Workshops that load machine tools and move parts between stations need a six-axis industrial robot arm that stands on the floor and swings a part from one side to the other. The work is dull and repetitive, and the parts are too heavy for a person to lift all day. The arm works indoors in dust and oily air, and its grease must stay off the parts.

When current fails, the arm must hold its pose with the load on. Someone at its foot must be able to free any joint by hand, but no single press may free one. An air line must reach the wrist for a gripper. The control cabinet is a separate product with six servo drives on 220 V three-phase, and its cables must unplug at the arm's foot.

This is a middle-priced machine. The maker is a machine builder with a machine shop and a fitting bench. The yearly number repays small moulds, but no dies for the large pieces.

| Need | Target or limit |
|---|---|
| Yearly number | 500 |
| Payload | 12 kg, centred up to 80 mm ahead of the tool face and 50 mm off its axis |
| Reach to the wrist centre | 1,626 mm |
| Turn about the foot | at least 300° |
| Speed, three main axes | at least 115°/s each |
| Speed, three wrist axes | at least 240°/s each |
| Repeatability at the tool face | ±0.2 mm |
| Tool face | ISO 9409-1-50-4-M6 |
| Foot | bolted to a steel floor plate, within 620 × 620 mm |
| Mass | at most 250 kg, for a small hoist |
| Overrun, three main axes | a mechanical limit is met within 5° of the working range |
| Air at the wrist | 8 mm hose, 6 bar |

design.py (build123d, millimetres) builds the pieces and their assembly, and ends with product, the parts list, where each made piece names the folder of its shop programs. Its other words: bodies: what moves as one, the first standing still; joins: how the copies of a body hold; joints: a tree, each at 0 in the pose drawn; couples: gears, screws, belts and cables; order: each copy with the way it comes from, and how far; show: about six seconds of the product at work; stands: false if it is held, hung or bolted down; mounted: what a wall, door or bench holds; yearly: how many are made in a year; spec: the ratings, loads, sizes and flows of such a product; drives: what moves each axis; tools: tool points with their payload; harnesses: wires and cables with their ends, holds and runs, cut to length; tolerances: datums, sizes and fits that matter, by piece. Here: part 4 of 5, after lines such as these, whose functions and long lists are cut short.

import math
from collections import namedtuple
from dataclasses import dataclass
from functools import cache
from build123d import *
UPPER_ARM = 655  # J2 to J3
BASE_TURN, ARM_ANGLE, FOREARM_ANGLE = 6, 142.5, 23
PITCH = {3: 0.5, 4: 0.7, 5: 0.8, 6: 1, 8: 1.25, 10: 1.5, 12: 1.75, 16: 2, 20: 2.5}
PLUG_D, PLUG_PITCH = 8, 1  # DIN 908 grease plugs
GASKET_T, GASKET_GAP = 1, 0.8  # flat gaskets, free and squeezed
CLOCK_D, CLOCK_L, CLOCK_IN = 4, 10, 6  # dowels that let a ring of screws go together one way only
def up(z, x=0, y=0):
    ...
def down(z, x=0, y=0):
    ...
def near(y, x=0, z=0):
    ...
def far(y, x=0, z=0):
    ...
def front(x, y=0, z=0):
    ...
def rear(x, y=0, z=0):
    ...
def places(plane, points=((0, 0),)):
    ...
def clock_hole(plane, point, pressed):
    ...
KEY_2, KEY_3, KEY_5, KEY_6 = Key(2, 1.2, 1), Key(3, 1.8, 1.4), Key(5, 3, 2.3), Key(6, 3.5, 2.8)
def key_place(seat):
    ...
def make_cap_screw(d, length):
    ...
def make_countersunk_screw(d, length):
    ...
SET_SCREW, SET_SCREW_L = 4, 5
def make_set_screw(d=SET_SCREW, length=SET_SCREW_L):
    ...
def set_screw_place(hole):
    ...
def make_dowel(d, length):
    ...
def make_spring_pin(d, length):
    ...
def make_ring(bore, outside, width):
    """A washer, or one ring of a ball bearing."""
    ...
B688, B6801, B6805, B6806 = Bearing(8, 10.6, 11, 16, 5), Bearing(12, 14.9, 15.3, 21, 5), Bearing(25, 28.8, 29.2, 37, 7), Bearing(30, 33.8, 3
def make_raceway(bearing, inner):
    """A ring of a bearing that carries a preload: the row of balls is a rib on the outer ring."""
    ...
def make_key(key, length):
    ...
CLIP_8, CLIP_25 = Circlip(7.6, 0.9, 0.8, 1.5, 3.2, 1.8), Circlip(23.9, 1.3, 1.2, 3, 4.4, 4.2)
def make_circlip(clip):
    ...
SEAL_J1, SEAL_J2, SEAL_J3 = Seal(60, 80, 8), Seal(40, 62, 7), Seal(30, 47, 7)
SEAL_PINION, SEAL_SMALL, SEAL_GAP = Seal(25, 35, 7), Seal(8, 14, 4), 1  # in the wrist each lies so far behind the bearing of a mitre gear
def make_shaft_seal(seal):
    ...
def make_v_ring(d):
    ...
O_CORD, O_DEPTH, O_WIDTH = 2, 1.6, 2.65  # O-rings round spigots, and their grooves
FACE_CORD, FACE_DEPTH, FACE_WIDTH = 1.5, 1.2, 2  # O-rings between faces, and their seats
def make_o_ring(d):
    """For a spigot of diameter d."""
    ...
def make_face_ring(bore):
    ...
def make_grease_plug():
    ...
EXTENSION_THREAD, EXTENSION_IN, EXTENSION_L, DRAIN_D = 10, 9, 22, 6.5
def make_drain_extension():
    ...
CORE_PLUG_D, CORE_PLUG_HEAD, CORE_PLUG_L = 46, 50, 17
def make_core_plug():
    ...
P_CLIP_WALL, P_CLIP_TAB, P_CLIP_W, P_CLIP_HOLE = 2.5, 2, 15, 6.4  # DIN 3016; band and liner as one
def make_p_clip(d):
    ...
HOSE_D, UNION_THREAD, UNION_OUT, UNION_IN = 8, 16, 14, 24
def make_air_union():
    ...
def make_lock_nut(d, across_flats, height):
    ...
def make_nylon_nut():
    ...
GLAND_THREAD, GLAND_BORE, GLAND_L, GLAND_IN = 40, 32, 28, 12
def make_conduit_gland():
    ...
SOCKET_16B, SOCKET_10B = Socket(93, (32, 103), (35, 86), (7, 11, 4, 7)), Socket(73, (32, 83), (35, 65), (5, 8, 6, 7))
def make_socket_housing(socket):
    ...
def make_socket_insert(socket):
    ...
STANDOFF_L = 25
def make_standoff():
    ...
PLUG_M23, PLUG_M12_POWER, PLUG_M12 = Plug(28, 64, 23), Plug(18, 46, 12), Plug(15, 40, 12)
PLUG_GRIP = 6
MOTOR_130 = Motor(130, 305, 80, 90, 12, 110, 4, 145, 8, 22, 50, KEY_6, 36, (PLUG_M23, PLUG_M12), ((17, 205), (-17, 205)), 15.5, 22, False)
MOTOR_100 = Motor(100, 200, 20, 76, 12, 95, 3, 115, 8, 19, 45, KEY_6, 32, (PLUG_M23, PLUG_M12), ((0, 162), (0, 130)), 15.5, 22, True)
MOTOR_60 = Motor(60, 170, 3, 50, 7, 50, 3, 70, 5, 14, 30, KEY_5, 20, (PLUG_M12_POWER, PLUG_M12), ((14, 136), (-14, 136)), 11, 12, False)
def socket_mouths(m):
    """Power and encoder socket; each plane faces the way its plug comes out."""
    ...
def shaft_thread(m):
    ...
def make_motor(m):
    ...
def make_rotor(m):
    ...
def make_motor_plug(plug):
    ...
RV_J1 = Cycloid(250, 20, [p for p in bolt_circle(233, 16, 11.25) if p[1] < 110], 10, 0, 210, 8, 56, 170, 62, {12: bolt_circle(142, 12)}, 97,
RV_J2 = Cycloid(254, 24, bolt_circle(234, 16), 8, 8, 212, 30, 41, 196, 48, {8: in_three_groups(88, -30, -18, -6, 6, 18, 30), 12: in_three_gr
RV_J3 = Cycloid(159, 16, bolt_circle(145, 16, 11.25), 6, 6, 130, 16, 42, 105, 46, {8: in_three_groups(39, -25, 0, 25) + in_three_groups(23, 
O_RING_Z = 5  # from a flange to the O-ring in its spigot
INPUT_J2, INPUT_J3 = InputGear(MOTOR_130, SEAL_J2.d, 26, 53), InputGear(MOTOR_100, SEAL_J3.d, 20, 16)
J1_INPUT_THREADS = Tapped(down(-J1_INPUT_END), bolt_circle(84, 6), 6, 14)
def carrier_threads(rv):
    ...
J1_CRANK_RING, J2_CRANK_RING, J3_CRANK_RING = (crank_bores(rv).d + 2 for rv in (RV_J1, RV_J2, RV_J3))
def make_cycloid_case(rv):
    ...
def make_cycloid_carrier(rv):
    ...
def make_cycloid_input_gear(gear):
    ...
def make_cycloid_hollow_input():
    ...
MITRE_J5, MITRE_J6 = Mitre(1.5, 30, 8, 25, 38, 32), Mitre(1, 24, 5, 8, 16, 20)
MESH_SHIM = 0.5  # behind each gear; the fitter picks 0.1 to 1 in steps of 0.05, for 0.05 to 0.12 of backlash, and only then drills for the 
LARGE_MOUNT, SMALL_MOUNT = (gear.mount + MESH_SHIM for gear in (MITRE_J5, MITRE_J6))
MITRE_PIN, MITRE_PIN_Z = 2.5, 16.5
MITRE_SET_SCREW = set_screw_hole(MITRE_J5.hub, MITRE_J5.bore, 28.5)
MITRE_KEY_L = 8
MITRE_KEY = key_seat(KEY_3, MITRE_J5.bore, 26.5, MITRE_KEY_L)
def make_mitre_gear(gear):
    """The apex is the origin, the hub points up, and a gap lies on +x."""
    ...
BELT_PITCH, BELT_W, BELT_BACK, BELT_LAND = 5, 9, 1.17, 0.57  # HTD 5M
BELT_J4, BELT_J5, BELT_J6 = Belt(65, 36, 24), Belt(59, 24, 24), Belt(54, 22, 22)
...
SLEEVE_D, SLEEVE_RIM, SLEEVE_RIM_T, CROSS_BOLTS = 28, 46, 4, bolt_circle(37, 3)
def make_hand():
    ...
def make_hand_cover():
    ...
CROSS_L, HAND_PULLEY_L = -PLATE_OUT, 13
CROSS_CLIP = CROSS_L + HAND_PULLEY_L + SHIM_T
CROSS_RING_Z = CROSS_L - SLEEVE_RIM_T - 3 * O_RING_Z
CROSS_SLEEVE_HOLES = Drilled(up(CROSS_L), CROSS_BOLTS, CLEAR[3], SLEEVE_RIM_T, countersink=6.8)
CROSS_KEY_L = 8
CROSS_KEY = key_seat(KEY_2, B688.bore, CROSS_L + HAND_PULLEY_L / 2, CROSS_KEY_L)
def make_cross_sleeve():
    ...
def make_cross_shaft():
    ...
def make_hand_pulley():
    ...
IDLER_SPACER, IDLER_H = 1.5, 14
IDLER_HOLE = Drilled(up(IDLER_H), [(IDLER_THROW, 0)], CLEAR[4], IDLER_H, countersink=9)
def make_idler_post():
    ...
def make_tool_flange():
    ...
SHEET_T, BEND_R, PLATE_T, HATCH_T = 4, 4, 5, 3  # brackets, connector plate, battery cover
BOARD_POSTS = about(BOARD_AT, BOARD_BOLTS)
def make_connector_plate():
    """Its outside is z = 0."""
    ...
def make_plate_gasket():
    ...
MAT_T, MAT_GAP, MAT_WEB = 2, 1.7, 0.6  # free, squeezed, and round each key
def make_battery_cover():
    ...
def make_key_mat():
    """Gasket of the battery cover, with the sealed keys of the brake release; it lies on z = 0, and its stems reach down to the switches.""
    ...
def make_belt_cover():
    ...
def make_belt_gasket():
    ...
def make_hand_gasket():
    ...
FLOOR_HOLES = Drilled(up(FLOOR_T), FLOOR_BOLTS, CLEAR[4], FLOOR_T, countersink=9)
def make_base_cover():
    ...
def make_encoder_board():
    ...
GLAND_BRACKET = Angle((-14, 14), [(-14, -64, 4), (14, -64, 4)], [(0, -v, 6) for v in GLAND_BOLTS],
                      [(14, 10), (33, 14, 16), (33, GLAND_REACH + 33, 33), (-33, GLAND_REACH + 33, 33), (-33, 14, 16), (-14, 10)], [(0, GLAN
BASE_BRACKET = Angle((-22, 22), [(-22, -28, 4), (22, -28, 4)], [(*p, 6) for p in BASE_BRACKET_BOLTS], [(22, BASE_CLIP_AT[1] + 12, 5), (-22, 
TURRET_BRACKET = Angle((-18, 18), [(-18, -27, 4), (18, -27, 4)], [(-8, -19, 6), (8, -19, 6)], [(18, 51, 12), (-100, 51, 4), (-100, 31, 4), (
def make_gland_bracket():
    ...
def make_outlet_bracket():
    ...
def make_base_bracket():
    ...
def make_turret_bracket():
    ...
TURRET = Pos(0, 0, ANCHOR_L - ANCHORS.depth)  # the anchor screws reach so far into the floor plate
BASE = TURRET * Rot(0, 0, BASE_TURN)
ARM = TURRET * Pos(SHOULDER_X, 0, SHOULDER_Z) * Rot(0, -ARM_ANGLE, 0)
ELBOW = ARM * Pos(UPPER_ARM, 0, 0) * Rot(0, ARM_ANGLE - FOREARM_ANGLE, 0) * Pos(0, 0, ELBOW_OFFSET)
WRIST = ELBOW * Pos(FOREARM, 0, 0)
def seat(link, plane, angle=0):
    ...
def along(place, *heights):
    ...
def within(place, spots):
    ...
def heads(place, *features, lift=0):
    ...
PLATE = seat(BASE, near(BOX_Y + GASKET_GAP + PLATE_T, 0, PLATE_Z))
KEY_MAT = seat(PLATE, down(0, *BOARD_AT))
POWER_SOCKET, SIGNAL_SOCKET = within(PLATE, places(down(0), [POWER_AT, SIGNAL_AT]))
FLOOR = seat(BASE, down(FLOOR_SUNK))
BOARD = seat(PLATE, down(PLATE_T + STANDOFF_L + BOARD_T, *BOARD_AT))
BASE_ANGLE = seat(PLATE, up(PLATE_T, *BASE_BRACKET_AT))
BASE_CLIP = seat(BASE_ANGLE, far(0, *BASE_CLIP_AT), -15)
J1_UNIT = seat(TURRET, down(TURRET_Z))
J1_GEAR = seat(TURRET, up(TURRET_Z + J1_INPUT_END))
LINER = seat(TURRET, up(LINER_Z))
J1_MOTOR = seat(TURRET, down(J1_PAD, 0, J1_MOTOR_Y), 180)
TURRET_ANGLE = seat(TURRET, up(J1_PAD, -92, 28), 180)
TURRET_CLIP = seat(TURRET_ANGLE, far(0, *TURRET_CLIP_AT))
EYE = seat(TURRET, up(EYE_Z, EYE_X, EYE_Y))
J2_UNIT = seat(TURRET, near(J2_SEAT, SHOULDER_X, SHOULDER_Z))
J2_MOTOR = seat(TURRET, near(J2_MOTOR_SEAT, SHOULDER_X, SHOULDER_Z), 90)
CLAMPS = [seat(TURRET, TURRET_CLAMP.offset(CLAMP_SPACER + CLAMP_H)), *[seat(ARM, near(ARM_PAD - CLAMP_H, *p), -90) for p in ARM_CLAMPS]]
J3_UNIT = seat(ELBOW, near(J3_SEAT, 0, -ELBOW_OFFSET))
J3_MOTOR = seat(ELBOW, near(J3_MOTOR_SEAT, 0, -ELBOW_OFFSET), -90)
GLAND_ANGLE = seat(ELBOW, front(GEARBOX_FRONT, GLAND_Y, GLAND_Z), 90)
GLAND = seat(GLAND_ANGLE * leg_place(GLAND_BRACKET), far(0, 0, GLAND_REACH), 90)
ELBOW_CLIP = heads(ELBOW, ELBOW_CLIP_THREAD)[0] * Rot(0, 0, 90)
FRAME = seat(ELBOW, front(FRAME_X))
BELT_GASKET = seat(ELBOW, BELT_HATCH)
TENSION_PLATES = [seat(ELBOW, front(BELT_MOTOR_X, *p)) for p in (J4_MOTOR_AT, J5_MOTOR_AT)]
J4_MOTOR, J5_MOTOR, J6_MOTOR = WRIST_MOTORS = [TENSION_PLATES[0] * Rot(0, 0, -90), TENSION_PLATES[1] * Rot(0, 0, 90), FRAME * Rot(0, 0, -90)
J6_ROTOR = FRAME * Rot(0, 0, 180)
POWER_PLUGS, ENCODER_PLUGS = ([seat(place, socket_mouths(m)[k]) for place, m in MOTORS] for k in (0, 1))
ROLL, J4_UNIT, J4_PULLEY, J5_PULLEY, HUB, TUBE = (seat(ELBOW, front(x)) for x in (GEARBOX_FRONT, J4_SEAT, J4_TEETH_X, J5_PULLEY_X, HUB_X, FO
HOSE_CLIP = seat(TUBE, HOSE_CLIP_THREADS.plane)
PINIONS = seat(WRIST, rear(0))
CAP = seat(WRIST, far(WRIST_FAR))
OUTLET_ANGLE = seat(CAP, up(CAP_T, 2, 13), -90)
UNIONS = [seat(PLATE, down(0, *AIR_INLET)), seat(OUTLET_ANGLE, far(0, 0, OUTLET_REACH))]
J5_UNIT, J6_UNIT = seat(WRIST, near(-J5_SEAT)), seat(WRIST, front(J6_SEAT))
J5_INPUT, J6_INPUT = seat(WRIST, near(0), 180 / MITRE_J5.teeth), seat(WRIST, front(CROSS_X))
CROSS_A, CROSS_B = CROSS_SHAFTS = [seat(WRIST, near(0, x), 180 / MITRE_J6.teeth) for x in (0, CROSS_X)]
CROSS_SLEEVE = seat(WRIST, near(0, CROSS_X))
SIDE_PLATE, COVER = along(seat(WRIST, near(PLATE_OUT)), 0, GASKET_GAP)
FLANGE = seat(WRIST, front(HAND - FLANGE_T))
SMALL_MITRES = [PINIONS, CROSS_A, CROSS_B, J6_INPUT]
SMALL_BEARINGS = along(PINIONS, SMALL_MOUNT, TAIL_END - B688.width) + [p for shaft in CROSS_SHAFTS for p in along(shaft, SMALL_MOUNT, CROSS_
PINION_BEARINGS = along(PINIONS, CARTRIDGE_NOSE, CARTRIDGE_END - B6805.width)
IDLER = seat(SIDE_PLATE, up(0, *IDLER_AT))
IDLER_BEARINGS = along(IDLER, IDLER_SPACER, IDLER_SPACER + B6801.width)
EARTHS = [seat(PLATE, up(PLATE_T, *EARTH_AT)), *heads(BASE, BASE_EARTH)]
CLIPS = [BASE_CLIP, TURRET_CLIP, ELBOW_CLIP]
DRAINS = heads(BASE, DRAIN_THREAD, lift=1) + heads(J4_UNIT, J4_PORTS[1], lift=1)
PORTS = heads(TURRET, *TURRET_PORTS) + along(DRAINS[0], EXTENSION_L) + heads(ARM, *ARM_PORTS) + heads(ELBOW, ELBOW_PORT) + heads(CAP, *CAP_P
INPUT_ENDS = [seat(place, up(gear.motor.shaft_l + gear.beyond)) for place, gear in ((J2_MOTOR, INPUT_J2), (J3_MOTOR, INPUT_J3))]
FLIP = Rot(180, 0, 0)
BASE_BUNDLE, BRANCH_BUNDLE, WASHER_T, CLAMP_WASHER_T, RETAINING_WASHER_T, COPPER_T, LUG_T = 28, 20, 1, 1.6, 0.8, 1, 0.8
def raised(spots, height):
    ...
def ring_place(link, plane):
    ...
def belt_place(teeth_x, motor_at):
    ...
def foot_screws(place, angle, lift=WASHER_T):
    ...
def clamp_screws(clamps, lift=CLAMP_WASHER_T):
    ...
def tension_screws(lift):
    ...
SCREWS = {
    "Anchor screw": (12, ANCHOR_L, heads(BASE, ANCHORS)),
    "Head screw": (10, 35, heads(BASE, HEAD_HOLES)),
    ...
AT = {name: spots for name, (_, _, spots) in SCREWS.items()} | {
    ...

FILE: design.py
    "Buffer": heads(BASE, BASE_STOP, lift=BASE_PIN.foot) + heads(TURRET, J2_STOPS, lift=J2_PIN.foot),
    "J3 buffer": heads(ARM, J3_STOPS, lift=J3_PIN.foot),
    "Stop dowel": within(J3_UNIT, places(up(-STOP_DOWEL_IN), STOP_BLOCK_DOWELS)),
    "Clock dowel": [heads(link, clock_hole(plane, point, True), lift=-CLOCK_IN)[0] for link, plane, point in ((ELBOW, front(GEARBOX_FRONT), ROLL_CLOCK), (HUB, up(HUB_L), HUB_CLOCK), (WRIST, rear(WRIST_FACE), COLLAR_CLOCK))],
    "Tooling plug": heads(ARM, TOOLING_HOLES),
    "Base cover screw": heads(FLOOR, FLOOR_HOLES),
    "Large mesh shim": raised([PINIONS, J5_INPUT], MITRE_J5.mount),
    "Small mesh shim": raised(SMALL_MITRES, MITRE_J6.mount),
    "Small shim": along(PINIONS, TAIL_END) + raised(CROSS_SHAFTS, CROSS_CLIP - SHIM_T),
    "Clamp half": [clamp * side for clamp in CLAMPS for side in (FLIP, Location())],
    "Tension plate": TENSION_PLATES,
    "Zero tab": [seat(J4_UNIT, ROLL_TAB[0].plane), seat(HUB, HUB_TAB[0].plane)],
    "Cross shaft": CROSS_SHAFTS,
    "Hand pulley": [CROSS_A * Pos(0, 0, CROSS_L), CROSS_B * Pos(0, 0, CROSS_L + HAND_PULLEY_L) * FLIP],
    "Main motor": [J1_MOTOR, J2_MOTOR],
    "Main rotor": [J1_MOTOR, J2_MOTOR],
    "Wrist motor": WRIST_MOTORS,
    "Wrist rotor": [J4_MOTOR, J5_MOTOR, J6_ROTOR],
    "Power plug": POWER_PLUGS[:3],
    "Wrist power plug": POWER_PLUGS[3:],
    "Encoder plug": ENCODER_PLUGS,
    "Large mitre gear": [PINIONS, J5_INPUT],
    "Small mitre gear": SMALL_MITRES,
    "Mitre pin": [seat(gear, front(-MITRE_J6.hub / 2, 0, MITRE_PIN_Z)) for gear in SMALL_MITRES],
    "Small bearing inner": SMALL_BEARINGS,
    "Small bearing outer": SMALL_BEARINGS,
    "Pinion bearing inner": PINION_BEARINGS,
    "Pinion bearing outer": PINION_BEARINGS,
    "Small circlip": along(PINIONS, TAIL_END + SHIM_T) + raised(CROSS_SHAFTS, CROSS_CLIP),
    "Cross key": [shaft * key_place(CROSS_KEY) for shaft in CROSS_SHAFTS],
    "Mitre key": [shaft * key_place(MITRE_KEY) for shaft in (PINIONS, J5_INPUT)],
    "Set screw": [J4_MOTOR * set_screw_place(PULLEY_SET_SCREW), J5_MOTOR * set_screw_place(PULLEY_SET_SCREW), J6_ROTOR * set_screw_place(COUPLING_SET_SCREW),
                  PINIONS * set_screw_place(MITRE_SET_SCREW), J5_INPUT * set_screw_place(MITRE_SET_SCREW)],
    "Drive pin": heads(J5_PULLEY, *DOG_HOLES, lift=-DOG_L) + heads(PINIONS, *TUBE_PIN_HOLES, lift=-DOG_L),
    "Frame dowel": within(FRAME, places(up(FRAME_T - 8), FRAME_DOWELS)),
    "Tension washer": tension_screws(0),
    "Clamp washer": clamp_screws(CLAMPS, 0),
    "Cross sleeve screw": heads(CROSS_SLEEVE, CROSS_SLEEVE_HOLES),
    "Grease plug": raised(PORTS, COPPER_T),
    "Plug sealing ring": PORTS,
    "Input sealing ring": INPUT_ENDS,
    "J1 crank O-ring": [ring_place(BASE, recess.plane) for recess in J1_RING_SEATS],
    "Small shaft seal": [place * FLIP for place in raised([PINIONS, *CROSS_SHAFTS], SMALL_MOUNT + B688.width + SEAL_GAP + SEAL_SMALL.width)],
    "Clamp spacer": heads(TURRET, TURRET_CLAMP_THREADS),
    "Drain extension": DRAINS,
    "J2 crank O-ring": [ring_place(ARM, recess.plane) for recess in J2_RING_SEATS],
    "J3 crank O-ring": [ring_place(ARM, recess.plane) for recess in J3_RING_SEATS],
    "Wrist O-ring": [ring_place(unit, up(0)) for unit in (J5_UNIT, J6_UNIT)],
    "Idler bearing inner": IDLER_BEARINGS,
    "Idler bearing outer": IDLER_BEARINGS,
    "Retaining washer": heads(FRAME, RETAINING_THREADS),
    "Bracket lock washer": foot_screws(BASE_ANGLE, BASE_BRACKET, 0) + foot_screws(TURRET_ANGLE, TURRET_BRACKET, 0) + foot_screws(GLAND_ANGLE, GLAND_BRACKET, 0),
    "Earth lock washer": EARTHS,
    "Earth washer": raised(EARTHS, WASHER_T + LUG_T),
    "Clip washer": raised(CLIPS, P_CLIP_TAB),
    "Clip nut": [seat(clip, down(-SHEET_T)) for clip in CLIPS[:2]],
    "Core plug": within(ARM, places(far(ARM_IN), CORE_HOLES)),
    "Standoff": within(PLATE, places(up(PLATE_T), BOARD_POSTS)),
    "Air union": UNIONS,
    "Union nut": [seat(union, down(-wall)) for union, wall in zip(UNIONS, (PLATE_T, SHEET_T))],
    "Branch clip": [TURRET_CLIP, ELBOW_CLIP],
}


def screw(name):
    return make_cap_screw(*SCREWS[name][:2])


if __name__ == "__main__":
    assembly = Compound(children=[
        BASE * make_base(),  # Base-1
        BASE * make_base_head(),  # Base head-1
        seat(BASE, up(HEAD_BOTTOM)) * make_cable_sleeve(),  # Cable sleeve-1
        seat(BASE, up(HEAD_BOTTOM + 2 * O_RING_Z)) * make_o_ring(SEAL_J1.d),  # Sleeve O-ring-1
        PLATE * make_connector_plate(),  # Connector plate-1
        seat(PLATE, up(PLATE_T)) * make_plate_gasket(),  # Plate gasket-1
        KEY_MAT * make_key_mat(),  # Key mat-1
        seat(KEY_MAT, up(MAT_GAP)) * make_battery_cover(),  # Battery cover-1
        POWER_SOCKET * make_socket_housing(SOCKET_16B),  # Power socket housing-1
        POWER_SOCKET * make_socket_insert(SOCKET_16B),  # Power socket insert-1
        SIGNAL_SOCKET * make_socket_housing(SOCKET_10B),  # Socket housing-1
        SIGNAL_SOCKET * make_socket_insert(SOCKET_10B),  # Socket insert-1
        FLOOR * make_base_cover(),  # Base cover-1
        BOARD * make_encoder_board(),  # Encoder board-1
        BASE_ANGLE * make_base_bracket(),  # Base bracket-1
        BASE_CLIP * make_p_clip(BASE_BUNDLE),  # Base clip-1
        seat(BASE, down(TURRET_Z)) * make_cycloid_carrier(RV_J1),  # J1 reducer carrier-1
        J1_UNIT * make_cycloid_case(RV_J1),  # J1 reducer case-1
        J1_UNIT * make_cycloid_hollow_input(),  # J1 reducer input-1
        seat(J1_UNIT, up(-O_RING_Z)) * make_o_ring(RV_J1.body),  # J1 O-ring-1
        ring_place(BASE, up(HEAD_FLOOR)) * make_face_ring(J1_CARRIER_RING),  # J1 carrier O-ring-1
        ring_place(TURRET, J1_MOTOR_THREADS.plane) * make_face_ring(MOTOR_130.pilot),  # J1 motor O-ring-1
        J1_GEAR * make_centre_gear(),  # Centre gear-1
        J1_MOTOR * make_pinion(),  # J1 pinion-1
        seat(J1_MOTOR, up(PINION.z1)) * make_end_washer(),  # End washer-1
        seat(J1_MOTOR, up(PINION.z1 + END_WASHER_T)) * make_countersunk_screw(6, 20),  # Pinion screw-1
        TURRET * make_turret(),  # Turret-1
        LINER * make_cable_liner(),  # Cable liner-1
        seat(TURRET, up(BOOT_Z), -CONDUIT_YAW) * make_cable_boot(),  # Cable boot-1
        seat(TURRET, up(BOOT_Z + 0.5)) * make_boot_clamp(),  # Boot clamp-1
        seat(TURRET, up(GUTTER_Z)) * make_v_ring(RV_J1.body),  # J1 V-ring-1
        LINER * FLIP * make_shaft_seal(SEAL_J1),  # J1 shaft seal-1
        TURRET_ANGLE * make_turret_bracket(),  # Turret bracket-1
        EYE * make_lifting_eye(),  # Lifting eye-1
        J2_UNIT * make_cycloid_case(RV_J2),  # J2 reducer case-1
        seat(ARM, near(J2_SEAT)) * make_cycloid_carrier(RV_J2),  # J2 reducer carrier-1
        J2_MOTOR * make_cycloid_input_gear(INPUT_J2),  # J2 reducer input-1
        seat(J2_UNIT, up(-O_RING_Z)) * make_o_ring(RV_J2.body),  # J2 O-ring-1
        seat(J2_MOTOR, up(MOTOR_130.pilot_h + 1.5)) * make_shaft_seal(SEAL_J2),  # J2 shaft seal-1
        ARM * make_upper_arm(),  # Upper arm-1
        seat(ARM, near(J2_FLOOR)) * make_j2_thrust_plate(),  # J2 thrust plate-1
        seat(ARM, near(J3_FLOOR, UPPER_ARM)) * make_j3_thrust_plate(),  # J3 thrust plate-1
        J3_UNIT * make_cycloid_case(RV_J3),  # J3 reducer case-1
        seat(ARM, near(J3_SEAT, UPPER_ARM)) * make_cycloid_carrier(RV_J3),  # J3 reducer carrier-1
        J3_MOTOR * make_cycloid_input_gear(INPUT_J3),  # J3 reducer input-1
        seat(J3_UNIT, up(-O_RING_Z)) * make_o_ring(RV_J3.body),  # J3 O-ring-1
        seat(J3_MOTOR, up(MOTOR_100.pilot_h + 1.5)) * make_shaft_seal(SEAL_J3),  # J3 shaft seal-1
        ELBOW * make_elbow_housing(),  # Elbow housing-1
        J3_UNIT * make_stop_block(),  # Stop block-1
        BELT_GASKET * make_belt_gasket(),  # Belt gasket-1
        seat(BELT_GASKET, up(GASKET_GAP)) * make_belt_cover(),  # Belt cover-1
        GLAND_ANGLE * make_gland_bracket(),  # Gland bracket-1
        GLAND * make_conduit_gland(),  # Conduit gland-1
        seat(GLAND, down(-SHEET_T)) * make_lock_nut(GLAND_THREAD, 46, 7),  # Gland nut-1
        FRAME * make_motor_frame(),  # Motor frame-1
        J4_MOTOR * make_j4_motor_pulley(),  # J4 motor pulley-1
        J5_MOTOR * make_j5_motor_pulley(),  # J5 motor pulley-1
        J6_ROTOR * make_coupling(),  # Coupling-1
        J4_PULLEY * make_j4_pulley(),  # J4 pulley-1
        J5_PULLEY * make_j5_pulley(),  # J5 pulley-1
        J5_PULLEY * make_ring(B6806.bore, B6806.inner, B6806.width),  # Pulley bearing inner-1
        J5_PULLEY * make_ring(B6806.outer, B6806.od, B6806.width),  # Pulley bearing outer-1
        belt_place(J4_TEETH_X, J4_MOTOR_AT) * make_belt(BELT_J4),  # J4 belt-1
        belt_place(J5_TEETH_X, J5_MOTOR_AT) * make_belt(BELT_J5),  # J5 belt-1
        ROLL * make_roll_housing(),  # Roll housing-1
        J4_UNIT * make_j4_reducer_case(),  # J4 reducer case-1
        J4_UNIT * make_unit_output(RV_J4),  # J4 reducer output-1
        J4_UNIT * make_j4_reducer_input(),  # J4 reducer input-1
        HUB * make_forearm_hub(),  # Forearm hub-1
        TUBE * make_forearm(),  # Forearm-1
        HOSE_CLIP * make_hose_clip(),  # Hose clip-1
        WRIST * make_wrist_housing(),  # Wrist housing-1
        CAP * make_wrist_cap(),  # Wrist cap-1
        seat(CAP, up(-O_RING_Z)) * make_o_ring(CAP_BORE),  # Cap O-ring-1
        OUTLET_ANGLE * make_outlet_bracket(),  # Outlet bracket-1
        PINIONS * make_pinion_cartridge(),  # Pinion cartridge-1
        seat(PINIONS, up(CARTRIDGE_RING_Z)) * make_o_ring(CARTRIDGE_D),  # Cartridge O-ring-1
        PINIONS * make_j5_pinion_shaft(),  # J5 pinion shaft-1
        seat(PINIONS, down(PINION_SEAL_Z)) * make_shaft_seal(SEAL_PINION),  # Pinion shaft seal-1
        seat(PINIONS, up(PRELOAD_Z)) * make_ring(CARTRIDGE_BORE + 1, LARGE_SEAT - 0.2, PRELOAD_H),  # Wave spring-1
        seat(PINIONS, up(CARTRIDGE_END)) * make_ring(B6805.bore + 0.1, B6805.inner, SHIM_T),  # Large shim-1
        seat(PINIONS, up(CARTRIDGE_END + SHIM_T)) * make_circlip(CLIP_25),  # Large circlip-1
        PINIONS * make_j5_drive_tube(),  # J5 drive tube-1
        seat(PINIONS, up(STEADY_Z)) * make_ring(STEADY_BORE, TUBE_BORE + 0.04, STEADY_L),  # Steady bush-1
        PINIONS * make_j6_pinion_shaft(),  # J6 pinion shaft-1
        PINIONS * make_j6_drive_shaft(),  # J6 drive shaft-1
        seat(PINIONS, front(-J6_PIN_L / 2, 0, J6_PIN_Z)) * make_spring_pin(J6_PIN, J6_PIN_L),  # Shaft pin-1
        PINIONS * key_place(J6_SHAFT_KEY) * make_key(KEY_5, J6_KEY_L),  # Coupling key-1
        J5_UNIT * make_unit_housing(WAVE_20),  # J5 reducer case-1
        J5_UNIT * make_unit_output(WAVE_20),  # J5 reducer output-1
        J5_INPUT * make_j5_wave_generator(),  # J5 wave generator-1
        WRIST * make_hand(),  # Hand-1
        SIDE_PLATE * make_hand_gasket(),  # Hand gasket-1
        COVER * make_hand_cover(),  # Hand cover-1
        CROSS_SLEEVE * make_cross_sleeve(),  # Cross sleeve-1
        seat(SIDE_PLATE, up(HAND_PULLEY_L / 2)) * make_belt(BELT_J6),  # J6 belt-1
        seat(CROSS_SLEEVE, up(CROSS_RING_Z)) * make_o_ring(SLEEVE_D),  # Cross sleeve O-ring-1
        IDLER * make_idler_post(),  # Idler post-1
        IDLER * make_ring(B6801.bore + 0.1, B6801.inner, IDLER_SPACER),  # Idler spacer-1
        heads(IDLER, IDLER_HOLE)[0] * make_countersunk_screw(4, 20),  # Idler screw-1
        J6_UNIT * make_unit_housing(WAVE_20),  # J6 reducer case-1
        J6_UNIT * make_unit_output(WAVE_20),  # J6 reducer output-1
        J6_INPUT * make_j6_wave_generator(),  # J6 wave generator-1
        FLANGE * make_tool_flange(),  # Tool flange-1
        heads(BASE, BASE_STOP)[0] * make_base_stop_pin(),  # Base stop pin-1
        heads(TURRET, J1_STOP)[0] * make_j1_stop_pin(),  # J1 stop pin-1
        *[place * make_j2_stop_pin() for place in AT["J2 stop pin"]],  # J2 stop pin
        *[place * make_j3_stop_pin() for place in AT["J3 stop pin"]],  # J3 stop pin
        *[place * make_buffer() for place in AT["Buffer"]],  # Buffer
        *[place * make_j3_buffer() for place in AT["J3 buffer"]],  # J3 buffer
        *[place * make_clamp_half() for place in AT["Clamp half"]],  # Clamp half
        *[place * make_tension_plate() for place in AT["Tension plate"]],  # Tension plate
        *[place * make_zero_tab() for place in AT["Zero tab"]],  # Zero tab
        *[place * make_cross_shaft() for place in AT["Cross shaft"]],  # Cross shaft
        *[place * make_hand_pulley() for place in AT["Hand pulley"]],  # Hand pulley
        *[place * make_motor(MOTOR_130) for place in AT["Main motor"]],  # Main motor
        *[place * make_rotor(MOTOR_130) for place in AT["Main rotor"]],  # Main rotor
        J3_MOTOR * make_motor(MOTOR_100),  # Elbow motor-1
        J3_MOTOR * make_rotor(MOTOR_100),  # Elbow rotor-1
        *[place * make_motor(MOTOR_60) for place in AT["Wrist motor"]],  # Wrist motor
        *[place * make_rotor(MOTOR_60) for place in AT["Wrist rotor"]],  # Wrist rotor
        *[place * make_motor_plug(PLUG_M23) for place in AT["Power plug"]],  # Power plug
        *[place * make_motor_plug(PLUG_M12_POWER) for place in AT["Wrist power plug"]],  # Wrist power plug
        *[place * make_motor_plug(PLUG_M12) for place in AT["Encoder plug"]],  # Encoder plug
        *[place * make_mitre_gear(MITRE_J5) for place in AT["Large mitre gear"]],  # Large mitre gear
        *[place * make_mitre_gear(MITRE_J6) for place in AT["Small mitre gear"]],  # Small mitre gear
        *[place * make_spring_pin(MITRE_PIN, MITRE_J6.hub) for place in AT["Mitre pin"]],  # Mitre pin
        *[place * make_ring(B688.bore, B688.inner, B688.width) for place in AT["Small bearing inner"]],  # Small bearing inner
        *[place * make_ring(B688.outer, B688.od, B688.width) for place in AT["Small bearing outer"]],  # Small bearing outer
        *[place * make_raceway(B6805, inner=True) for place in AT["Pinion bearing inner"]],  # Pinion bearing inner
        *[place * make_raceway(B6805, inner=False) for place in AT["Pinion bearing outer"]],  # Pinion bearing outer

        *[place * make_circlip(CLIP_8) for place in AT["Small circlip"]],  # Small circlip
        *[place * make_key(KEY_2, CROSS_KEY_L) for place in AT["Cross key"]],  # Cross key
        *[place * make_key(KEY_3, MITRE_KEY_L) for place in AT["Mitre key"]],  # Mitre key
        *[place * make_set_screw() for place in AT["Set screw"]],  # Set screw
        *[place * make_dowel(DOG_D, DOG_L) for place in AT["Drive pin"]],  # Drive pin
        *[place * make_dowel(5, 16) for place in AT["Frame dowel"]],  # Frame dowel
        *[place * make_dowel(STOP_DOWEL, STOP_DOWEL_L) for place in AT["Stop dowel"]],  # Stop dowel
        *[place * make_dowel(CLOCK_D, CLOCK_L) for place in AT["Clock dowel"]],  # Clock dowel
        *[place * make_set_screw(8, 8) for place in AT["Tooling plug"]],  # Tooling plug
        *[place * make_countersunk_screw(4, 12) for place in AT["Base cover screw"]],  # Base cover screw
        *[place * make_ring(B688.bore + 0.1, B688.inner, SHIM_T) for place in AT["Small shim"]],  # Small shim
        *[place * make_ring(MITRE_J5.bore + 0.1, 35, MESH_SHIM) for place in AT["Large mesh shim"]],  # Large mesh shim
        *[place * make_ring(MITRE_J6.bore + 0.1, 10, MESH_SHIM) for place in AT["Small mesh shim"]],  # Small mesh shim
        *[place * make_ring(5.3, 10, WASHER_T) for place in AT["Tension washer"]],  # Tension washer
        *[place * make_ring(6.4, 12, CLAMP_WASHER_T) for place in AT["Clamp washer"]],  # Clamp washer
        *[place * make_ring(5.3, 10, WASHER_T) for place in AT["Earth washer"]],  # Earth washer
        *[place * make_ring(5.3, 10, WASHER_T) for place in AT["Earth lock washer"]],  # Earth lock washer
        *[place * make_ring(5.3, 10, WASHER_T) for place in AT["Bracket lock washer"]],  # Bracket lock washer
        *[place * make_ring(6.4, 12, CLAMP_WASHER_T) for place in AT["Clip washer"]],  # Clip washer
        *[place * make_nylon_nut() for place in AT["Clip nut"]],  # Clip nut
        *[place * make_ring(3.2, 9, RETAINING_WASHER_T) for place in AT["Retaining washer"]],  # Retaining washer
        *[place * make_ring(8.2, 12, COPPER_T) for place in AT["Plug sealing ring"]],  # Plug sealing ring
        *[place * make_ring(6.2, 10, COPPER_T) for place in AT["Input sealing ring"]],  # Input sealing ring
        *[place * make_shaft_seal(SEAL_SMALL) for place in AT["Small shaft seal"]],  # Small shaft seal
        *[place * make_drain_extension() for place in AT["Drain extension"]],  # Drain extension
        *[place * make_ring(6.4, CLAMP_BOSS, CLAMP_SPACER) for place in AT["Clamp spacer"]],  # Clamp spacer
        *[place * make_face_ring(J1_CRANK_RING) for place in AT["J1 crank O-ring"]],  # J1 crank O-ring
        *[place * make_face_ring(J2_CRANK_RING) for place in AT["J2 crank O-ring"]],  # J2 crank O-ring
        *[place * make_face_ring(J3_CRANK_RING) for place in AT["J3 crank O-ring"]],  # J3 crank O-ring
        *[place * make_face_ring(WAVE_20.body) for place in AT["Wrist O-ring"]],  # Wrist O-ring
        *[place * make_ring(B6801.bore, B6801.inner, B6801.width) for place in AT["Idler bearing inner"]],  # Idler bearing inner
        *[place * make_ring(B6801.outer, B6801.od, B6801.width) for place in AT["Idler bearing outer"]],  # Idler bearing outer
        *[place * make_countersunk_screw(3, 10) for place in AT["Cross sleeve screw"]],  # Cross sleeve screw
        *[place * make_grease_plug() for place in AT["Grease plug"]],  # Grease plug
        *[place * make_core_plug() for place in AT["Core plug"]],  # Core plug
        *[place * make_standoff() for place in AT["Standoff"]],  # Standoff
        *[place * make_air_union() for place in AT["Air union"]],  # Air union
        *[place * make_lock_nut(UNION_THREAD, 19, 5) for place in AT["Union nut"]],  # Union nut
        *[place * make_p_clip(BRANCH_BUNDLE) for place in AT["Branch clip"]],  # Branch clip
        *[place * screw("Anchor screw") for place in AT["Anchor screw"]],  # Anchor screw
        *[place * screw("Head screw") for place in AT["Head screw"]],  # Head screw
        *[place * screw("J1 carrier screw") for place in AT["J1 carrier screw"]],  # J1 carrier screw
        *[place * screw("Sleeve screw") for place in AT["Sleeve screw"]],  # Sleeve screw
        *[place * screw("Plate screw") for place in AT["Plate screw"]],  # Plate screw
        *[place * screw("Socket screw") for place in AT["Socket screw"]],  # Socket screw
        *[place * screw("Battery cover screw") for place in AT["Battery cover screw"]],  # Battery cover screw
        *[place * screw("Standoff screw") for place in AT["Standoff screw"]],  # Standoff screw
        *[place * screw("Board screw") for place in AT["Board screw"]],  # Board screw
        *[place * screw("Earth screw") for place in AT["Earth screw"]],  # Earth screw
        *[place * screw("Base bracket screw") for place in AT["Base bracket screw"]],  # Base bracket screw
        *[place * screw("Base clip screw") for place in AT["Base clip screw"]],  # Base clip screw
        *[place * screw("J1 case screw") for place in AT["J1 case screw"]],  # J1 case screw
        *[place * screw("Centre gear screw") for place in AT["Centre gear screw"]],  # Centre gear screw
        *[place * screw("J1 motor screw") for place in AT["J1 motor screw"]],  # J1 motor screw
        *[place * screw("Turret bracket screw") for place in AT["Turret bracket screw"]],  # Turret bracket screw
        *[place * screw("Turret clip screw") for place in AT["Turret clip screw"]],  # Turret clip screw
        *[place * screw("Eye screw") for place in AT["Eye screw"]],  # Eye screw
        *[place * screw("Blanking screw") for place in AT["Blanking screw"]],  # Blanking screw
        *[place * screw("Turret clamp screw") for place in AT["Turret clamp screw"]],  # Turret clamp screw
        *[place * screw("J2 case screw") for place in AT["J2 case screw"]],  # J2 case screw
        *[place * screw("J2 motor screw") for place in AT["J2 motor screw"]],  # J2 motor screw
        *[place * screw("J2 input screw") for place in AT["J2 input screw"]],  # J2 input screw
        *[place * screw("J2 outer screw") for place in AT["J2 outer screw"]],  # J2 outer screw
        *[place * screw("J2 inner screw") for place in AT["J2 inner screw"]],  # J2 inner screw
        *[place * screw("Arm clamp screw") for place in AT["Arm clamp screw"]],  # Arm clamp screw
        *[place * screw("J3 carrier screw") for place in AT["J3 carrier screw"]],  # J3 carrier screw
        *[place * screw("J3 case screw") for place in AT["J3 case screw"]],  # J3 case screw
        *[place * screw("J3 motor screw") for place in AT["J3 motor screw"]],  # J3 motor screw
        *[place * screw("J3 input screw") for place in AT["J3 input screw"]],  # J3 input screw
        *[place * screw("Stop block screw") for place in AT["Stop block screw"]],  # Stop block screw
        *[place * screw("Gland bracket screw") for place in AT["Gland bracket screw"]],  # Gland bracket screw
        *[place * screw("Elbow clip screw") for place in AT["Elbow clip screw"]],  # Elbow clip screw
        *[place * screw("Frame screw") for place in AT["Frame screw"]],  # Frame screw
        *[place * screw("Belt cover screw") for place in AT["Belt cover screw"]],  # Belt cover screw
        *[place * screw("Retaining screw") for place in AT["Retaining screw"]],  # Retaining screw
        *[place * screw("Tension screw") for place in AT["Tension screw"]],  # Tension screw
        *[place * screw("J4 motor screw") for place in AT["J4 motor screw"]],  # J4 motor screw
        *[place * screw("J5 motor screw") for place in AT["J5 motor screw"]],  # J5 motor screw
        *[place * screw("J6 motor screw") for place in AT["J6 motor screw"]],  # J6 motor screw
        *[place * screw("Roll housing screw") for place in AT["Roll housing screw"]],  # Roll housing screw
        *[place * screw("J4 unit screw") for place in AT["J4 unit screw"]],  # J4 unit screw
        *[place * screw("J4 pulley screw") for place in AT["J4 pulley screw"]],  # J4 pulley screw
        *[place * screw("Roll tab screw") for place in AT["Roll tab screw"]],  # Roll tab screw
        *[place * screw("Hub tab screw") for place in AT["Hub tab screw"]],  # Hub tab screw
        *[place * screw("Hub screw") for place in AT["Hub screw"]],  # Hub screw
        *[place * screw("Forearm screw") for place in AT["Forearm screw"]],  # Forearm screw
        *[place * screw("Collar screw") for place in AT["Collar screw"]],  # Collar screw
        *[place * screw("Hose clip screw") for place in AT["Hose clip screw"]],  # Hose clip screw
        *[place * screw("Cartridge screw") for place in AT["Cartridge screw"]],  # Cartridge screw
        *[place * screw("Wrist cap screw") for place in AT["Wrist cap screw"]],  # Wrist cap screw
        *[place * screw("Outlet bracket screw") for place in AT["Outlet bracket screw"]],  # Outlet bracket screw
        *[place * screw("J5 unit screw") for place in AT["J5 unit screw"]],  # J5 unit screw
        *[place * screw("Hand screw") for place in AT["Hand screw"]],  # Hand screw
        *[place * screw("Hand cover screw") for place in AT["Hand cover screw"]],  # Hand cover screw
        *[place * screw("J6 unit screw") for place in AT["J6 unit screw"]],  # J6 unit screw
        *[place * screw("Flange screw") for place in AT["Flange screw"]],  # Flange screw
    ])


# ---------------------------------------------------------------- pieces list
ORANGE, BLACK = "#f7931e paint", "#151618 paint"
IRON, CAST_ALU, ALU, ALU_SHEET, C45, SHEET = "ductile iron", "aluminium A356", "aluminium 6061-T6", "aluminium 5052-H32", "steel C45", "steel DC01"
ALLOY, S235, S355, HARD_PLATE = "alloy steel 42CrMo4", "mild steel S235", "structural steel S355", "wear steel 450 HB"
# The iron is GJS-500-7, stress-relieved; A356 is aged to T6 before machining; 42CrMo4 comes quenched and tempered to 300 HB, its 8 and 16 mm bars ground to h6
MADE = {
    "Base": (IRON, BLACK), "Base head": (IRON, BLACK), "Turret": (IRON, ORANGE),
    "Upper arm": (CAST_ALU, ORANGE), "Elbow housing": (CAST_ALU, ORANGE), "Forearm": (CAST_ALU, ORANGE),
    "Wrist housing": (CAST_ALU, ORANGE), "Hand": (CAST_ALU, ORANGE), "Hand cover": (CAST_ALU, ORANGE),
    "Roll housing": (ALU, ORANGE), "Forearm hub": (ALU, ORANGE), "Wrist cap": (ALU, ORANGE), "Motor frame": (ALU, ORANGE), "Zero tab": (ALU, ORANGE),
    "Centre gear": (ALLOY, "steel"), "J1 pinion": (ALLOY, "steel"), "End washer": (C45, "steel"), "Cable sleeve": (C45, "blackened steel"),
    "Base stop pin": (ALLOY, "blackened steel"), "J1 stop pin": (ALLOY, "blackened steel"), "J2 stop pin": (ALLOY, "blackened steel"), "J3 stop pin": (ALLOY, "blackened steel"), "Lifting eye": (C45, "blackened steel"),
    "Plate gasket": ("rubber", "black rubber"), "Belt gasket": ("rubber", "black rubber"), "Hand gasket": ("rubber", "black rubber"), "Key mat": ("silicone", "grey rubber"), "Cable liner": ("PA6", "#2b2d30 plastic"),
    "Buffer": ("TPU", "#f7931e plastic"), "J3 buffer": ("TPU", "#f7931e plastic"), "Clamp half": ("PA6", "#2b2d30 plastic"), "Hose clip": ("acetal (POM)", "#4a4d52 plastic"),
    "J4 motor pulley": (ALU, "aluminium"), "J5 motor pulley": (ALU, "aluminium"), "J4 pulley": (ALU, "aluminium"), "J5 pulley": (ALU, "aluminium"), "Hand pulley": (ALU, "aluminium"),
    "Coupling": (C45, "blackened steel"), "Pinion cartridge": (ALU, "aluminium"), "Cross sleeve": (ALU, "aluminium"), "Idler post": (C45, "blackened steel"),
    "J5 pinion shaft": (C45, "steel"), "J5 drive tube": (S355, "blackened steel"),
    "J6 pinion shaft": (ALLOY, "steel"), "J6 drive shaft": (C45, "blackened steel"), "Cross shaft": (ALLOY, "steel"),
    "Cable boot": ("rubber NBR", "black rubber"), "J2 thrust plate": (HARD_PLATE, ORANGE), "J3 thrust plate": (HARD_PLATE, ORANGE),
    "Tool flange": (C45, "blackened steel"), "Stop block": (S235, ORANGE), "Tension plate": (S235, ORANGE),
    "Connector plate": (S235, BLACK), "Battery cover": (SHEET, BLACK), "Gland bracket": (S355, "zinc steel"), "Outlet bracket": (S355, "zinc steel"),
    "Base cover": (ALU_SHEET, "aluminium"), "Belt cover": (SHEET, ORANGE), "Base bracket": (S355, "zinc steel"), "Turret bracket": (S355, BLACK), "Encoder board": ("FR4", "green plastic"),
}


def male(d, pitch, z0, z1):
    return [{"male": True, "d": d, "pitch": pitch, "from": [0, 0, z0], "to": [0, 0, z1]}]


def female(d, pitch, z0, z1):
    return [male(d, pitch, z0, z1)[0] | {"male": False}]


def bought(name, material, grams, finish="steel", threads=(), **more):
    return {"bought": name, "material": material, "grams": grams, "finish": finish, **({"threads": list(threads)} if threads else {}), **more}


def all_threads(features):
    return [thread for feature in features for thread in feature.threads()]


def socket_threads(m):
    return [{"male": True, "d": plug.thread, "pitch": 1, "from": list(mouth.origin), "to": list(mouth.offset(PLUG_GRIP).origin)} for plug, mouth in zip(m.plugs, socket_mouths(m))]


RV_J1_NAME = "cycloidal reducer, hollow size 100, 36.75 to 1, 980 N m, with main bearings for 2450 N m, 4900 at an emergency stop"
RV_J2_NAME = "cycloidal reducer, size 110, 145 to 1, 1078 N m, with main bearings for 2940 N m"
RV_J3_NAME = "cycloidal reducer, size 42, 126 to 1, 412 N m, with main bearings for 1660 N m"
RV_J4_NAME = "cycloidal reducer, hollow size 125, sealed, 49 to 1, 180 N m, bore 29, with main bearings for 880 N m"  # ordered with its two grease ports and the thread for the zero tab
WAVE_J5_NAME = "strain wave reducer, flat hollow unit 20, sealed, 80 to 1, 34 N m, bore 12"  # the input ends of the J5 and J6 units are their maker's options, ordered to size
WAVE_J6_NAME = "strain wave reducer, unit 20 with input shaft, sealed, 50 to 1, 25 N m"
MOTOR_130_NAME = "AC servo motor 130 frame, 2 kW, 220 V, 6.4 N m, 3000 rpm, with 24 V brake, thermal protector and absolute encoder"
MOTOR_100_NAME = "AC servo motor 100 frame, 1 kW, 220 V, 3.2 N m, 3000 rpm, with 24 V brake, thermal protector and absolute encoder"
MOTOR_60_NAME = "AC servo motor 60 frame, 400 W, 220 V, 1.27 N m, 3000 rpm, with 24 V brake, thermal protector and absolute encoder"
SOCKET_NAME = "heavy-duty connector 10B, bulkhead housing with 42-pole crimp insert, 250 V 10 A"
POWER_SOCKET_NAME = "heavy-duty connector 16B, bulkhead housing with screen frame and crimp modules, 8 poles 830 V 40 A and 20 poles 500 V 16 A"
MOTOR_GREY = "#3a3c40 paint"
BOUGHT = {
    "J1 reducer case": bought(RV_J1_NAME, "steel", 8900),
    "J1 reducer carrier": bought(RV_J1_NAME, "steel", 8000, threads=all_threads(carrier_threads(RV_J1))),
    "J1 reducer input": bought(RV_J1_NAME, "steel", 2600, threads=J1_INPUT_THREADS.threads()),
    "J2 reducer case": bought(RV_J2_NAME, "steel", 5300, ORANGE),
    "J2 reducer carrier": bought(RV_J2_NAME, "steel", 11600, threads=all_threads(carrier_threads(RV_J2))),
    "J2 reducer input": bought(RV_J2_NAME, "steel", 500),
    "J3 reducer case": bought(RV_J3_NAME, "steel", 2700, ORANGE),
    "J3 reducer carrier": bought(RV_J3_NAME, "steel", 3400, threads=all_threads(carrier_threads(RV_J3))),
    "J3 reducer input": bought(RV_J3_NAME, "steel", 160),
    "J4 reducer case": bought(RV_J4_NAME, "steel", 2350, ORANGE, all_threads([*J4_PORTS, ROLL_TAB[1]])),
    "J4 reducer output": bought(RV_J4_NAME, "steel", 1120, threads=unit_threads(RV_J4).threads()),
    "J4 reducer input": bought(RV_J4_NAME, "steel", 145, threads=J4_INPUT_THREADS.threads()),
    "J5 reducer case": bought(WAVE_J5_NAME, "steel", 720),
    "J5 reducer output": bought(WAVE_J5_NAME, "steel", 230, threads=unit_threads(WAVE_20).threads()),
    "J5 wave generator": bought(WAVE_J5_NAME, "steel", 130),
    "J6 reducer case": bought(WAVE_J6_NAME, "steel", 720),
    "J6 reducer output": bought(WAVE_J6_NAME, "steel", 230, threads=unit_threads(WAVE_20).threads()),
    "J6 wave generator": bought(WAVE_J6_NAME, "steel", 140),
    "Main motor": bought(MOTOR_130_NAME, "steel", 9300, MOTOR_GREY, socket_threads(MOTOR_130)),
    "Main rotor": bought(MOTOR_130_NAME, "steel", 3200, threads=shaft_thread(MOTOR_130).threads()),
    "Elbow motor": bought(MOTOR_100_NAME, "steel", 4200, MOTOR_GREY, socket_threads(MOTOR_100)),
    "Elbow rotor": bought(MOTOR_100_NAME, "steel", 1400, threads=shaft_thread(MOTOR_100).threads()),
    "Wrist motor": bought(MOTOR_60_NAME, "steel", 1450, MOTOR_GREY, socket_threads(MOTOR_60)),
    "Wrist rotor": bought(MOTOR_60_NAME, "steel", 450),
    "Power plug": bought("circular plug M23, 6-pole, screened, 630 V 28 A", "zinc", 120, "chrome", female(PLUG_M23.thread, 1, 0, PLUG_GRIP)),
    "Wrist power plug": bought("circular plug M12 power, S-coded, 4-pole, screened, 630 V 12 A", "zinc", 40, "chrome", female(PLUG_M12.thread, 1, 0, PLUG_GRIP)),
    "Encoder plug": bought("circular plug M12, A-coded, 12-pole, screened", "zinc", 25, "chrome", female(PLUG_M12.thread, 1, 0, PLUG_GRIP)),
    "Large mitre gear": bought("mitre gear, module 1.5, 30 teeth, bore 25 with keyway, hardened", "steel", 95, threads=MITRE_SET_SCREW.threads()),
    "Small mitre gear": bought("mitre gear, module 1, 24 teeth, bore 8, hardened", "steel", 16),
    **{f"{axis} belt": bought(f"timing belt round-tooth {BELT_PITCH} mm, {BELT_W} wide, endless, {belt.teeth * BELT_PITCH} long, {belt.teeth} teeth", "rubber", round(0.15 * belt.teeth), "black rubber", flexible=True)
       for axis, belt in (("J4", BELT_J4), ("J5", BELT_J5), ("J6", BELT_J6))},
    **{f"{axis} shaft seal": bought(f"rotary shaft seal {s.d} x {s.od} x {s.width}, type A, nbr", "rubber NBR", grams, "black rubber")
       for axis, s, grams in (("J1", SEAL_J1, 35), ("J2", SEAL_J2, 27), ("J3", SEAL_J3, 16), ("Pinion", SEAL_PINION, 7), ("Small", SEAL_SMALL, 1))},
    "J1 V-ring": bought("V-ring seal VL 200, for shafts of 195 to 210, nbr", "rubber NBR", 32, "black rubber"),
    "Boot clamp": bought(f"stepless ear clamp 75.5, band {BAND_W} x {BAND_T}, closes to 72.3", "stainless steel 304", 6, "zinc steel"),
    "Drain extension": bought("grease port extension, M10x1 taper to M8x1, 22 long, hexagon 13", "steel", 21, "zinc steel", male(EXTENSION_THREAD, 1, 0, -EXTENSION_IN) + female(PLUG_D, PLUG_PITCH, EXTENSION_L, EXTENSION_L - 10)),
    "Wave spring": bought("wave spring washer for a 37 mm bearing, 90 N at 2 mm, free height 3.6", "spring steel", 1.5, flexible=True),
    "Steady bush": bought(f"sintered bronze bush {STEADY_BORE} x {TUBE_BORE} x {STEADY_L}", "sintered bronze", 7.5, "bronze"),
    "Clamp spacer": bought(f"spacer sleeve 6.4 x {CLAMP_BOSS} x {CLAMP_SPACER}", "steel", 11, "blackened steel"),
    **{f"{name} O-ring": {"bought": f"ORING {d - 2 * O_CORD}x{O_CORD}", "material": "rubber NBR"}
       for name, d in (("Sleeve", SEAL_J1.d), ("J1", RV_J1.body), ("J2", RV_J2.body), ("J3", RV_J3.body), ("Cap", CAP_BORE), ("Cartridge", CARTRIDGE_D), ("Cross sleeve", SLEEVE_D))},
    **{f"{name} O-ring": {"bought": f"ORING {bore}x{FACE_CORD}", "material": "rubber NBR"}
       for name, bore in (("J1 carrier", J1_CARRIER_RING), ("J1 motor", MOTOR_130.pilot), ("J1 crank", J1_CRANK_RING), ("J2 crank", J2_CRANK_RING), ("J3 crank", J3_CRANK_RING), ("Wrist", WAVE_20.body))},
    "Plug sealing ring": bought("flat sealing ring DIN 7603 8 x 12 x 1, copper, for M8", "copper", 0.54, "copper"),
    "Input sealing ring": bought("flat sealing ring DIN 7603 6 x 10 x 1, copper, for M6", "copper", 0.43, "copper"),
    **{name: {"bought": f"ISO4762 M{d}x{length}"} for name, (d, length, _) in SCREWS.items()},
    "Pinion screw": {"bought": "ISO10642 M6x20"}, "Cross sleeve screw": {"bought": "ISO10642 M3x10"}, "Idler screw": {"bought": "ISO10642 M4x20"}, "Set screw": {"bought": f"ISO4026 M{SET_SCREW}x{SET_SCREW_L}"},
    "Tension washer": {"bought": "ISO7089 M5"}, "Clamp washer": {"bought": "ISO7089 M6"}, "Earth washer": {"bought": "ISO7089 M5"}, "Clip washer": {"bought": "ISO7089 M6"}, "Clip nut": {"bought": "ISO7040 M6"},
    "Earth lock washer": bought("serrated lock washer M5", "steel", 0.4), "Bracket lock washer": bought("serrated lock washer M5", "steel", 0.4),
    "Retaining washer": bought("large or penny washer ISO7093 M3, 9 x 0.8, zinc steel", "steel", 0.35, "zinc steel"),
    "Mitre pin": bought(f"slotted spring pin ISO 8752 {MITRE_PIN} x {MITRE_J6.hub}, heavy duty, 4.38 kN", "spring steel", 0.37, "blackened steel", flexible=True),
    "Shaft pin": bought(f"slotted spring pin ISO 8752 {J6_PIN} x {J6_PIN_L}, heavy duty, 6.32 kN", "spring steel", 0.47, "blackened steel", flexible=True),
    "Drive pin": {"bought": f"ISO2338 {DOG_D}x{DOG_L}"}, "Frame dowel": {"bought": "ISO2338 5x16"},
    "Stop dowel": {"bought": f"ISO2338 {STOP_DOWEL}x{STOP_DOWEL_L}"}, "Clock dowel": {"bought": f"ISO2338 {CLOCK_D}x{CLOCK_L}"},
    "Tooling plug": {"bought": "ISO4026 M8x8", "finish": ORANGE}, "Base cover screw": {"bought": "ISO10642 M4x12"},
    "Small bearing inner": {"bought": "BEARING 688"}, "Small bearing outer": {"bought": "BEARING 688"},
    "Idler bearing inner": {"bought": "BEARING 6801"}, "Idler bearing outer": {"bought": "BEARING 6801"},
    "Pinion bearing inner": {"bought": "BEARING 6805"}, "Pinion bearing outer": {"bought": "BEARING 6805"},
    "Pulley bearing inner": bought("thin section bearing 30 x 42 x 7, radial, 2.9 kN", "steel", 9),
    "Pulley bearing outer": bought("thin section bearing 30 x 42 x 7, radial, 2.9 kN", "steel", 17),
    **{name: bought(f"parallel key {key.width} x {key.width} x {length}, round ends, to DIN 6885", "steel", grams)
       for name, key, length, grams in (("Cross key", KEY_2, CROSS_KEY_L, 0.24), ("Mitre key", KEY_3, MITRE_KEY_L, 0.5), ("Coupling key", KEY_5, J6_KEY_L, 2.1))},
    "Small circlip": bought("shaft circlip DIN 471 8 x 0.8, groove 7.6 x 0.9", "spring steel", 0.2, "blackened steel", flexible=True),
    "Large circlip": bought("shaft circlip DIN 471 25 x 1.2, groove 23.9 x 1.3", "spring steel", 1.9, "blackened steel", flexible=True),
    "Small shim": bought("spacer ring 8 x 10.6 x 1", "steel", 0.3), "Large shim": bought("spacer ring 25 x 28.8 x 1", "steel", 1.2), "Idler spacer": bought("spacer ring 12 x 14.9 x 1.5", "steel", 0.7),
    "Large mesh shim": bought(f"shim ring DIN 988 25 x 35 x {MESH_SHIM}", "steel", 1.8), "Small mesh shim": bought(f"shim ring 8 x 10 x {MESH_SHIM}", "steel", 0.11),
    "Grease plug": bought("screw plug DIN908 M8x1, steel, hexagon socket 4", "steel", 5, ORANGE, male(PLUG_D, PLUG_PITCH, 0, -8)),
    "Core plug": bought(f"tube end plug or cap, plug for tube dia. {CORE_PLUG_HEAD} x 1-2.5", "polyethylene", 11.2, "black plastic"),
    "Socket housing": bought(SOCKET_NAME, "aluminium", 85, "grey paint"), "Socket insert": bought(SOCKET_NAME, "PC", 70, "grey plastic"),
    "Power socket housing": bought(POWER_SOCKET_NAME, "aluminium", 105, "grey paint"), "Power socket insert": bought(POWER_SOCKET_NAME, "PC", 120, "grey plastic"),
    "Standoff": bought(f"brass standoff M3 x {STANDOFF_L}, tapped at both ends", "brass", 4.5, "brass", female(3, 0.5, 0, 8) + female(3, 0.5, STANDOFF_L, STANDOFF_L - 8)),
    "Air union": bought("push-in bulkhead union for 8 mm hose, M16x1", "brass", 45, "chrome", male(UNION_THREAD, 1, 0, 3 - UNION_IN)),
    "Union nut": bought("lock nut M16x1", "brass", 4.5, "chrome", female(UNION_THREAD, 1, 0, 5)),
    "Conduit gland": bought("conduit gland M40x1.5, straight, polyamide", "PA6", 42, "#2b2d30 plastic", male(GLAND_THREAD, 1.5, 0, -GLAND_IN)),
    "Gland nut": bought("lock nut M40x1.5", "brass", 33, "chrome", female(GLAND_THREAD, 1.5, 0, 7)),
    "Base clip": bought(f"rubber-lined P-clip DIN 3016, {BASE_BUNDLE} mm, band {P_CLIP_W} wide, M6", "steel", 20, "black rubber"),
    "Branch clip": bought(f"rubber-lined P-clip DIN 3016, {BRANCH_BUNDLE} mm, band {P_CLIP_W} wide, M6", "steel", 15, "black rubber"),
}
PAINTED_OVER = ["J2 case screw", "J2 outer screw", "J2 inner screw", "J3 case screw", "J3 carrier screw", "Stop block screw", "Roll housing screw", "Forearm screw", "Collar screw", "Hand cover screw", "Wrist cap screw", "Blanking screw", "Belt cover screw"]
PIECES = {name: {"folder": name.lower().replace(" ", "_"), "material": material, "finish": finish} for name, (material, finish) in MADE.items()} | BOUGHT
for name in SCREWS:
    PIECES[name]["finish"] = ORANGE if name in PAINTED_OVER else "zinc steel" if name == "Earth screw" else "blackened steel"
for name, stop in (("Base stop pin", BASE_PIN), ("J1 stop pin", J1_PIN), ("J2 stop pin", J2_PIN), ("J3 stop pin", J3_PIN)):
    PIECES[name]["threads"] = male(stop.thread, PITCH[stop.thread], -STOP_RELIEF, -stop_thread_l(stop))
for name, features in (("Base", [BASE_STOP]), ("Turret", [J1_STOP, J2_STOPS]), ("Upper arm", [J3_STOPS])):
    PIECES[name]["threads"] = all_threads(features)


def copies(*names):
    """A piece's name stands for all its copies."""
    return [copy for name in names for copy in ([f"{name}-{k + 1}" for k in range(len(AT.get(name, [0])))] if name in PIECES else [name])]


def some(name, *numbers):
    return [f"{name}-{k}" for k in numbers]


def port(*numbers):
    return some("Plug sealing ring", *numbers) + some("Grease plug", *numbers)


# ---------------------------------------------------------------- mechanism
def spot(place, x=0, y=0, z=0):
    return [round(c, 3) for c in (place * Pos(x, y, z)).position]


def way(place, x=0, y=0, z=1):
    return [round(c, 7) for c in (place * Pos(x, y, z)).position - place.position]


BODIES = {
    "base": copies("Base"),
    "turret": copies("Turret", "J1 reducer case", "J1 O-ring", "J1 case screw", "J1 shaft seal", "Cable liner", "Cable boot", "Boot clamp", "J1 V-ring", "Clamp spacer", "J1 stop pin", "Main motor", "J1 motor O-ring", "J1 motor screw", "J2 motor screw", "Turret bracket", "Turret bracket screw", "Branch clip-1", "Turret clip screw",
                     "Lifting eye", "Eye screw", "Turret clamp screw", "J2 reducer case", "J2 O-ring", "J2 case screw", "J2 shaft seal", "J2 stop pin",
                     "Blanking screw", *some("Buffer", 2, 3), *some("Clamp half", 1, 2), *some("Clamp washer", 1, 2), *port(1, 2), *some("Power plug", 1, 2), *some("Encoder plug", 1, 2),
                     *some("Bracket lock washer", 3, 4), "Clip washer-2", "Clip nut-2"),
    "J1 input": copies("J1 reducer input", "Centre gear", "Centre gear screw"),
    "J1 rotor": copies("Main rotor-1", "J1 pinion", "End washer", "Pinion screw"),
    "J2 rotor": copies("Main rotor-2", "J2 reducer input", "Input sealing ring-1", "J2 input screw"),
    "upper arm": copies("Upper arm", "J2 reducer carrier", "J2 outer screw", "J2 inner screw", "J3 reducer carrier", "J3 carrier screw", "Arm clamp screw", "J3 stop pin", "Core plug", *port(4, 5), "J2 thrust plate", "J3 thrust plate", "J2 crank O-ring", "J3 crank O-ring",
                        "J3 buffer", "Tooling plug", *some("Clamp half", 3, 4, 5, 6), *some("Clamp washer", 3, 4, 5, 6)),
    "elbow": copies("Elbow housing", "J3 reducer case", "J3 O-ring", "J3 case screw", "J3 shaft seal", "Elbow motor", "J3 motor screw", "Stop block", "Stop block screw", "Gland bracket", "Gland bracket screw", "Conduit gland", "Gland nut",
                    "Branch clip-2", "Elbow clip screw", "Motor frame", "Frame screw", "Frame dowel", "Tension plate", "Tension screw", "Wrist motor", "J4 motor screw", "J5 motor screw", "J6 motor screw", "Pulley bearing outer",
                    "J4 belt", "J5 belt", "Roll housing", "Roll housing screw", "J4 reducer case", "J4 unit screw", "Zero tab-1", "Roll tab screw", *port(6, 11, 12), "Drain extension-2", "Power plug-3", "Wrist power plug",
                    *some("Encoder plug", 3, 4, 5, 6), "Tension washer", "Retaining washer", "Retaining screw", *some("Bracket lock washer", 5, 6), "Clip washer-3",
                    "Stop dowel", "Clock dowel-1", "Belt gasket", "Belt cover", "Belt cover screw"),
    "J3 rotor": copies("Elbow rotor", "J3 reducer input", "Input sealing ring-2", "J3 input screw"),
    "J4 rotor": copies("Wrist rotor-1", "J4 motor pulley", "Set screw-1"),
    "J4 input": copies("J4 reducer input", "J4 pulley", "J4 pulley screw"),
    "forearm": copies("Forearm", "J4 reducer output", "Forearm hub", "Hub screw", "Zero tab-2", "Hub tab screw", "Forearm screw", "Collar screw", "Hose clip", "Hose clip screw", "Wrist housing", "Wrist cap", "Cap O-ring", "Wrist cap screw",
                      *port(7, 8), *some("Clock dowel", 2, 3), "Cartridge O-ring", "Wrist O-ring-1", "Outlet bracket", "Outlet bracket screw", "Air union-2", "Union nut-2", "Pinion cartridge", "Cartridge screw", "Pinion bearing outer", "Pinion shaft seal", "Wave spring", "J5 reducer case", "J5 unit screw"),
    "J5 rotor": copies("Wrist rotor-2", "J5 motor pulley", "Set screw-2"),
    "J5 shaft": copies("J5 pinion shaft", "J5 drive tube", "Steady bush", "Small shaft seal-1", "J5 pulley", "Pulley bearing inner", "Drive pin", "Pinion bearing inner", "Large shim", "Large circlip", "Large mitre gear-1", "Large mesh shim-1", "Mitre key-1", "Set screw-4", *some("Small bearing outer", 1, 2)),
    "J5 input": copies("J5 wave generator", "Large mitre gear-2", "Large mesh shim-2", "Mitre key-2", "Set screw-5", "Small bearing outer-3", "Small shaft seal-2"),
    "hand": copies("Hand", "J5 reducer output", "Hand screw", "Hand cover", "Hand cover screw", "Cross sleeve", "Cross sleeve screw", "J6 belt", "J6 reducer case", "J6 unit screw", *some("Small bearing outer", 4, 5, 6),
                   "Hand gasket", *port(9, 10), "Small shaft seal-3", "Cross sleeve O-ring", "Wrist O-ring-2", "Idler post", "Idler spacer", "Idler screw", "Idler bearing inner"),
    "first idler": copies("Idler bearing outer-1"),
    "second idler": copies("Idler bearing outer-2"),
    "J6 shaft": copies("Wrist rotor-3", "Coupling", "Set screw-3", "Coupling key", "J6 drive shaft", "Shaft pin", "J6 pinion shaft", "Small shim-1", "Small circlip-1", "Small mitre gear-1", "Small mesh shim-1", "Mitre pin-1", *some("Small bearing inner", 1, 2)),
    "first cross shaft": copies("Cross shaft-1", "Small mitre gear-2", "Mitre pin-2", "Small mesh shim-2", "Small shim-2", "Hand pulley-1", "Cross key-1", "Small circlip-2", *some("Small bearing inner", 3, 4)),
    "second cross shaft": copies("Cross shaft-2", "Small mitre gear-3", "Mitre pin-3", "Small mesh shim-3", "Small shim-3", "Hand pulley-2", "Cross key-2", "Small circlip-3", *some("Small bearing inner", 5, 6)),
    "J6 input": copies("J6 wave generator", "Small mitre gear-4", "Mitre pin-4", "Small mesh shim-4"),
    "flange": copies("Tool flange", "J6 reducer output", "Flange screw"),
}


def hinge(name, on_body, place, moves=None, sense=1, span=None):
    return {"name": name, "type": "hinge", "on": on_body, "moves": moves or name, "at": spot(place), "axis": way(place, z=sense), **({"range": span} if span else {})}


# The ranges are the controller's, from the zero pose: turret to the base's front, upper arm upright, forearm level.
J1_POSE, J2_POSE, J3_POSE = 90 - BASE_TURN, 90 - ARM_ANGLE, 90 + FOREARM_ANGLE - ARM_ANGLE
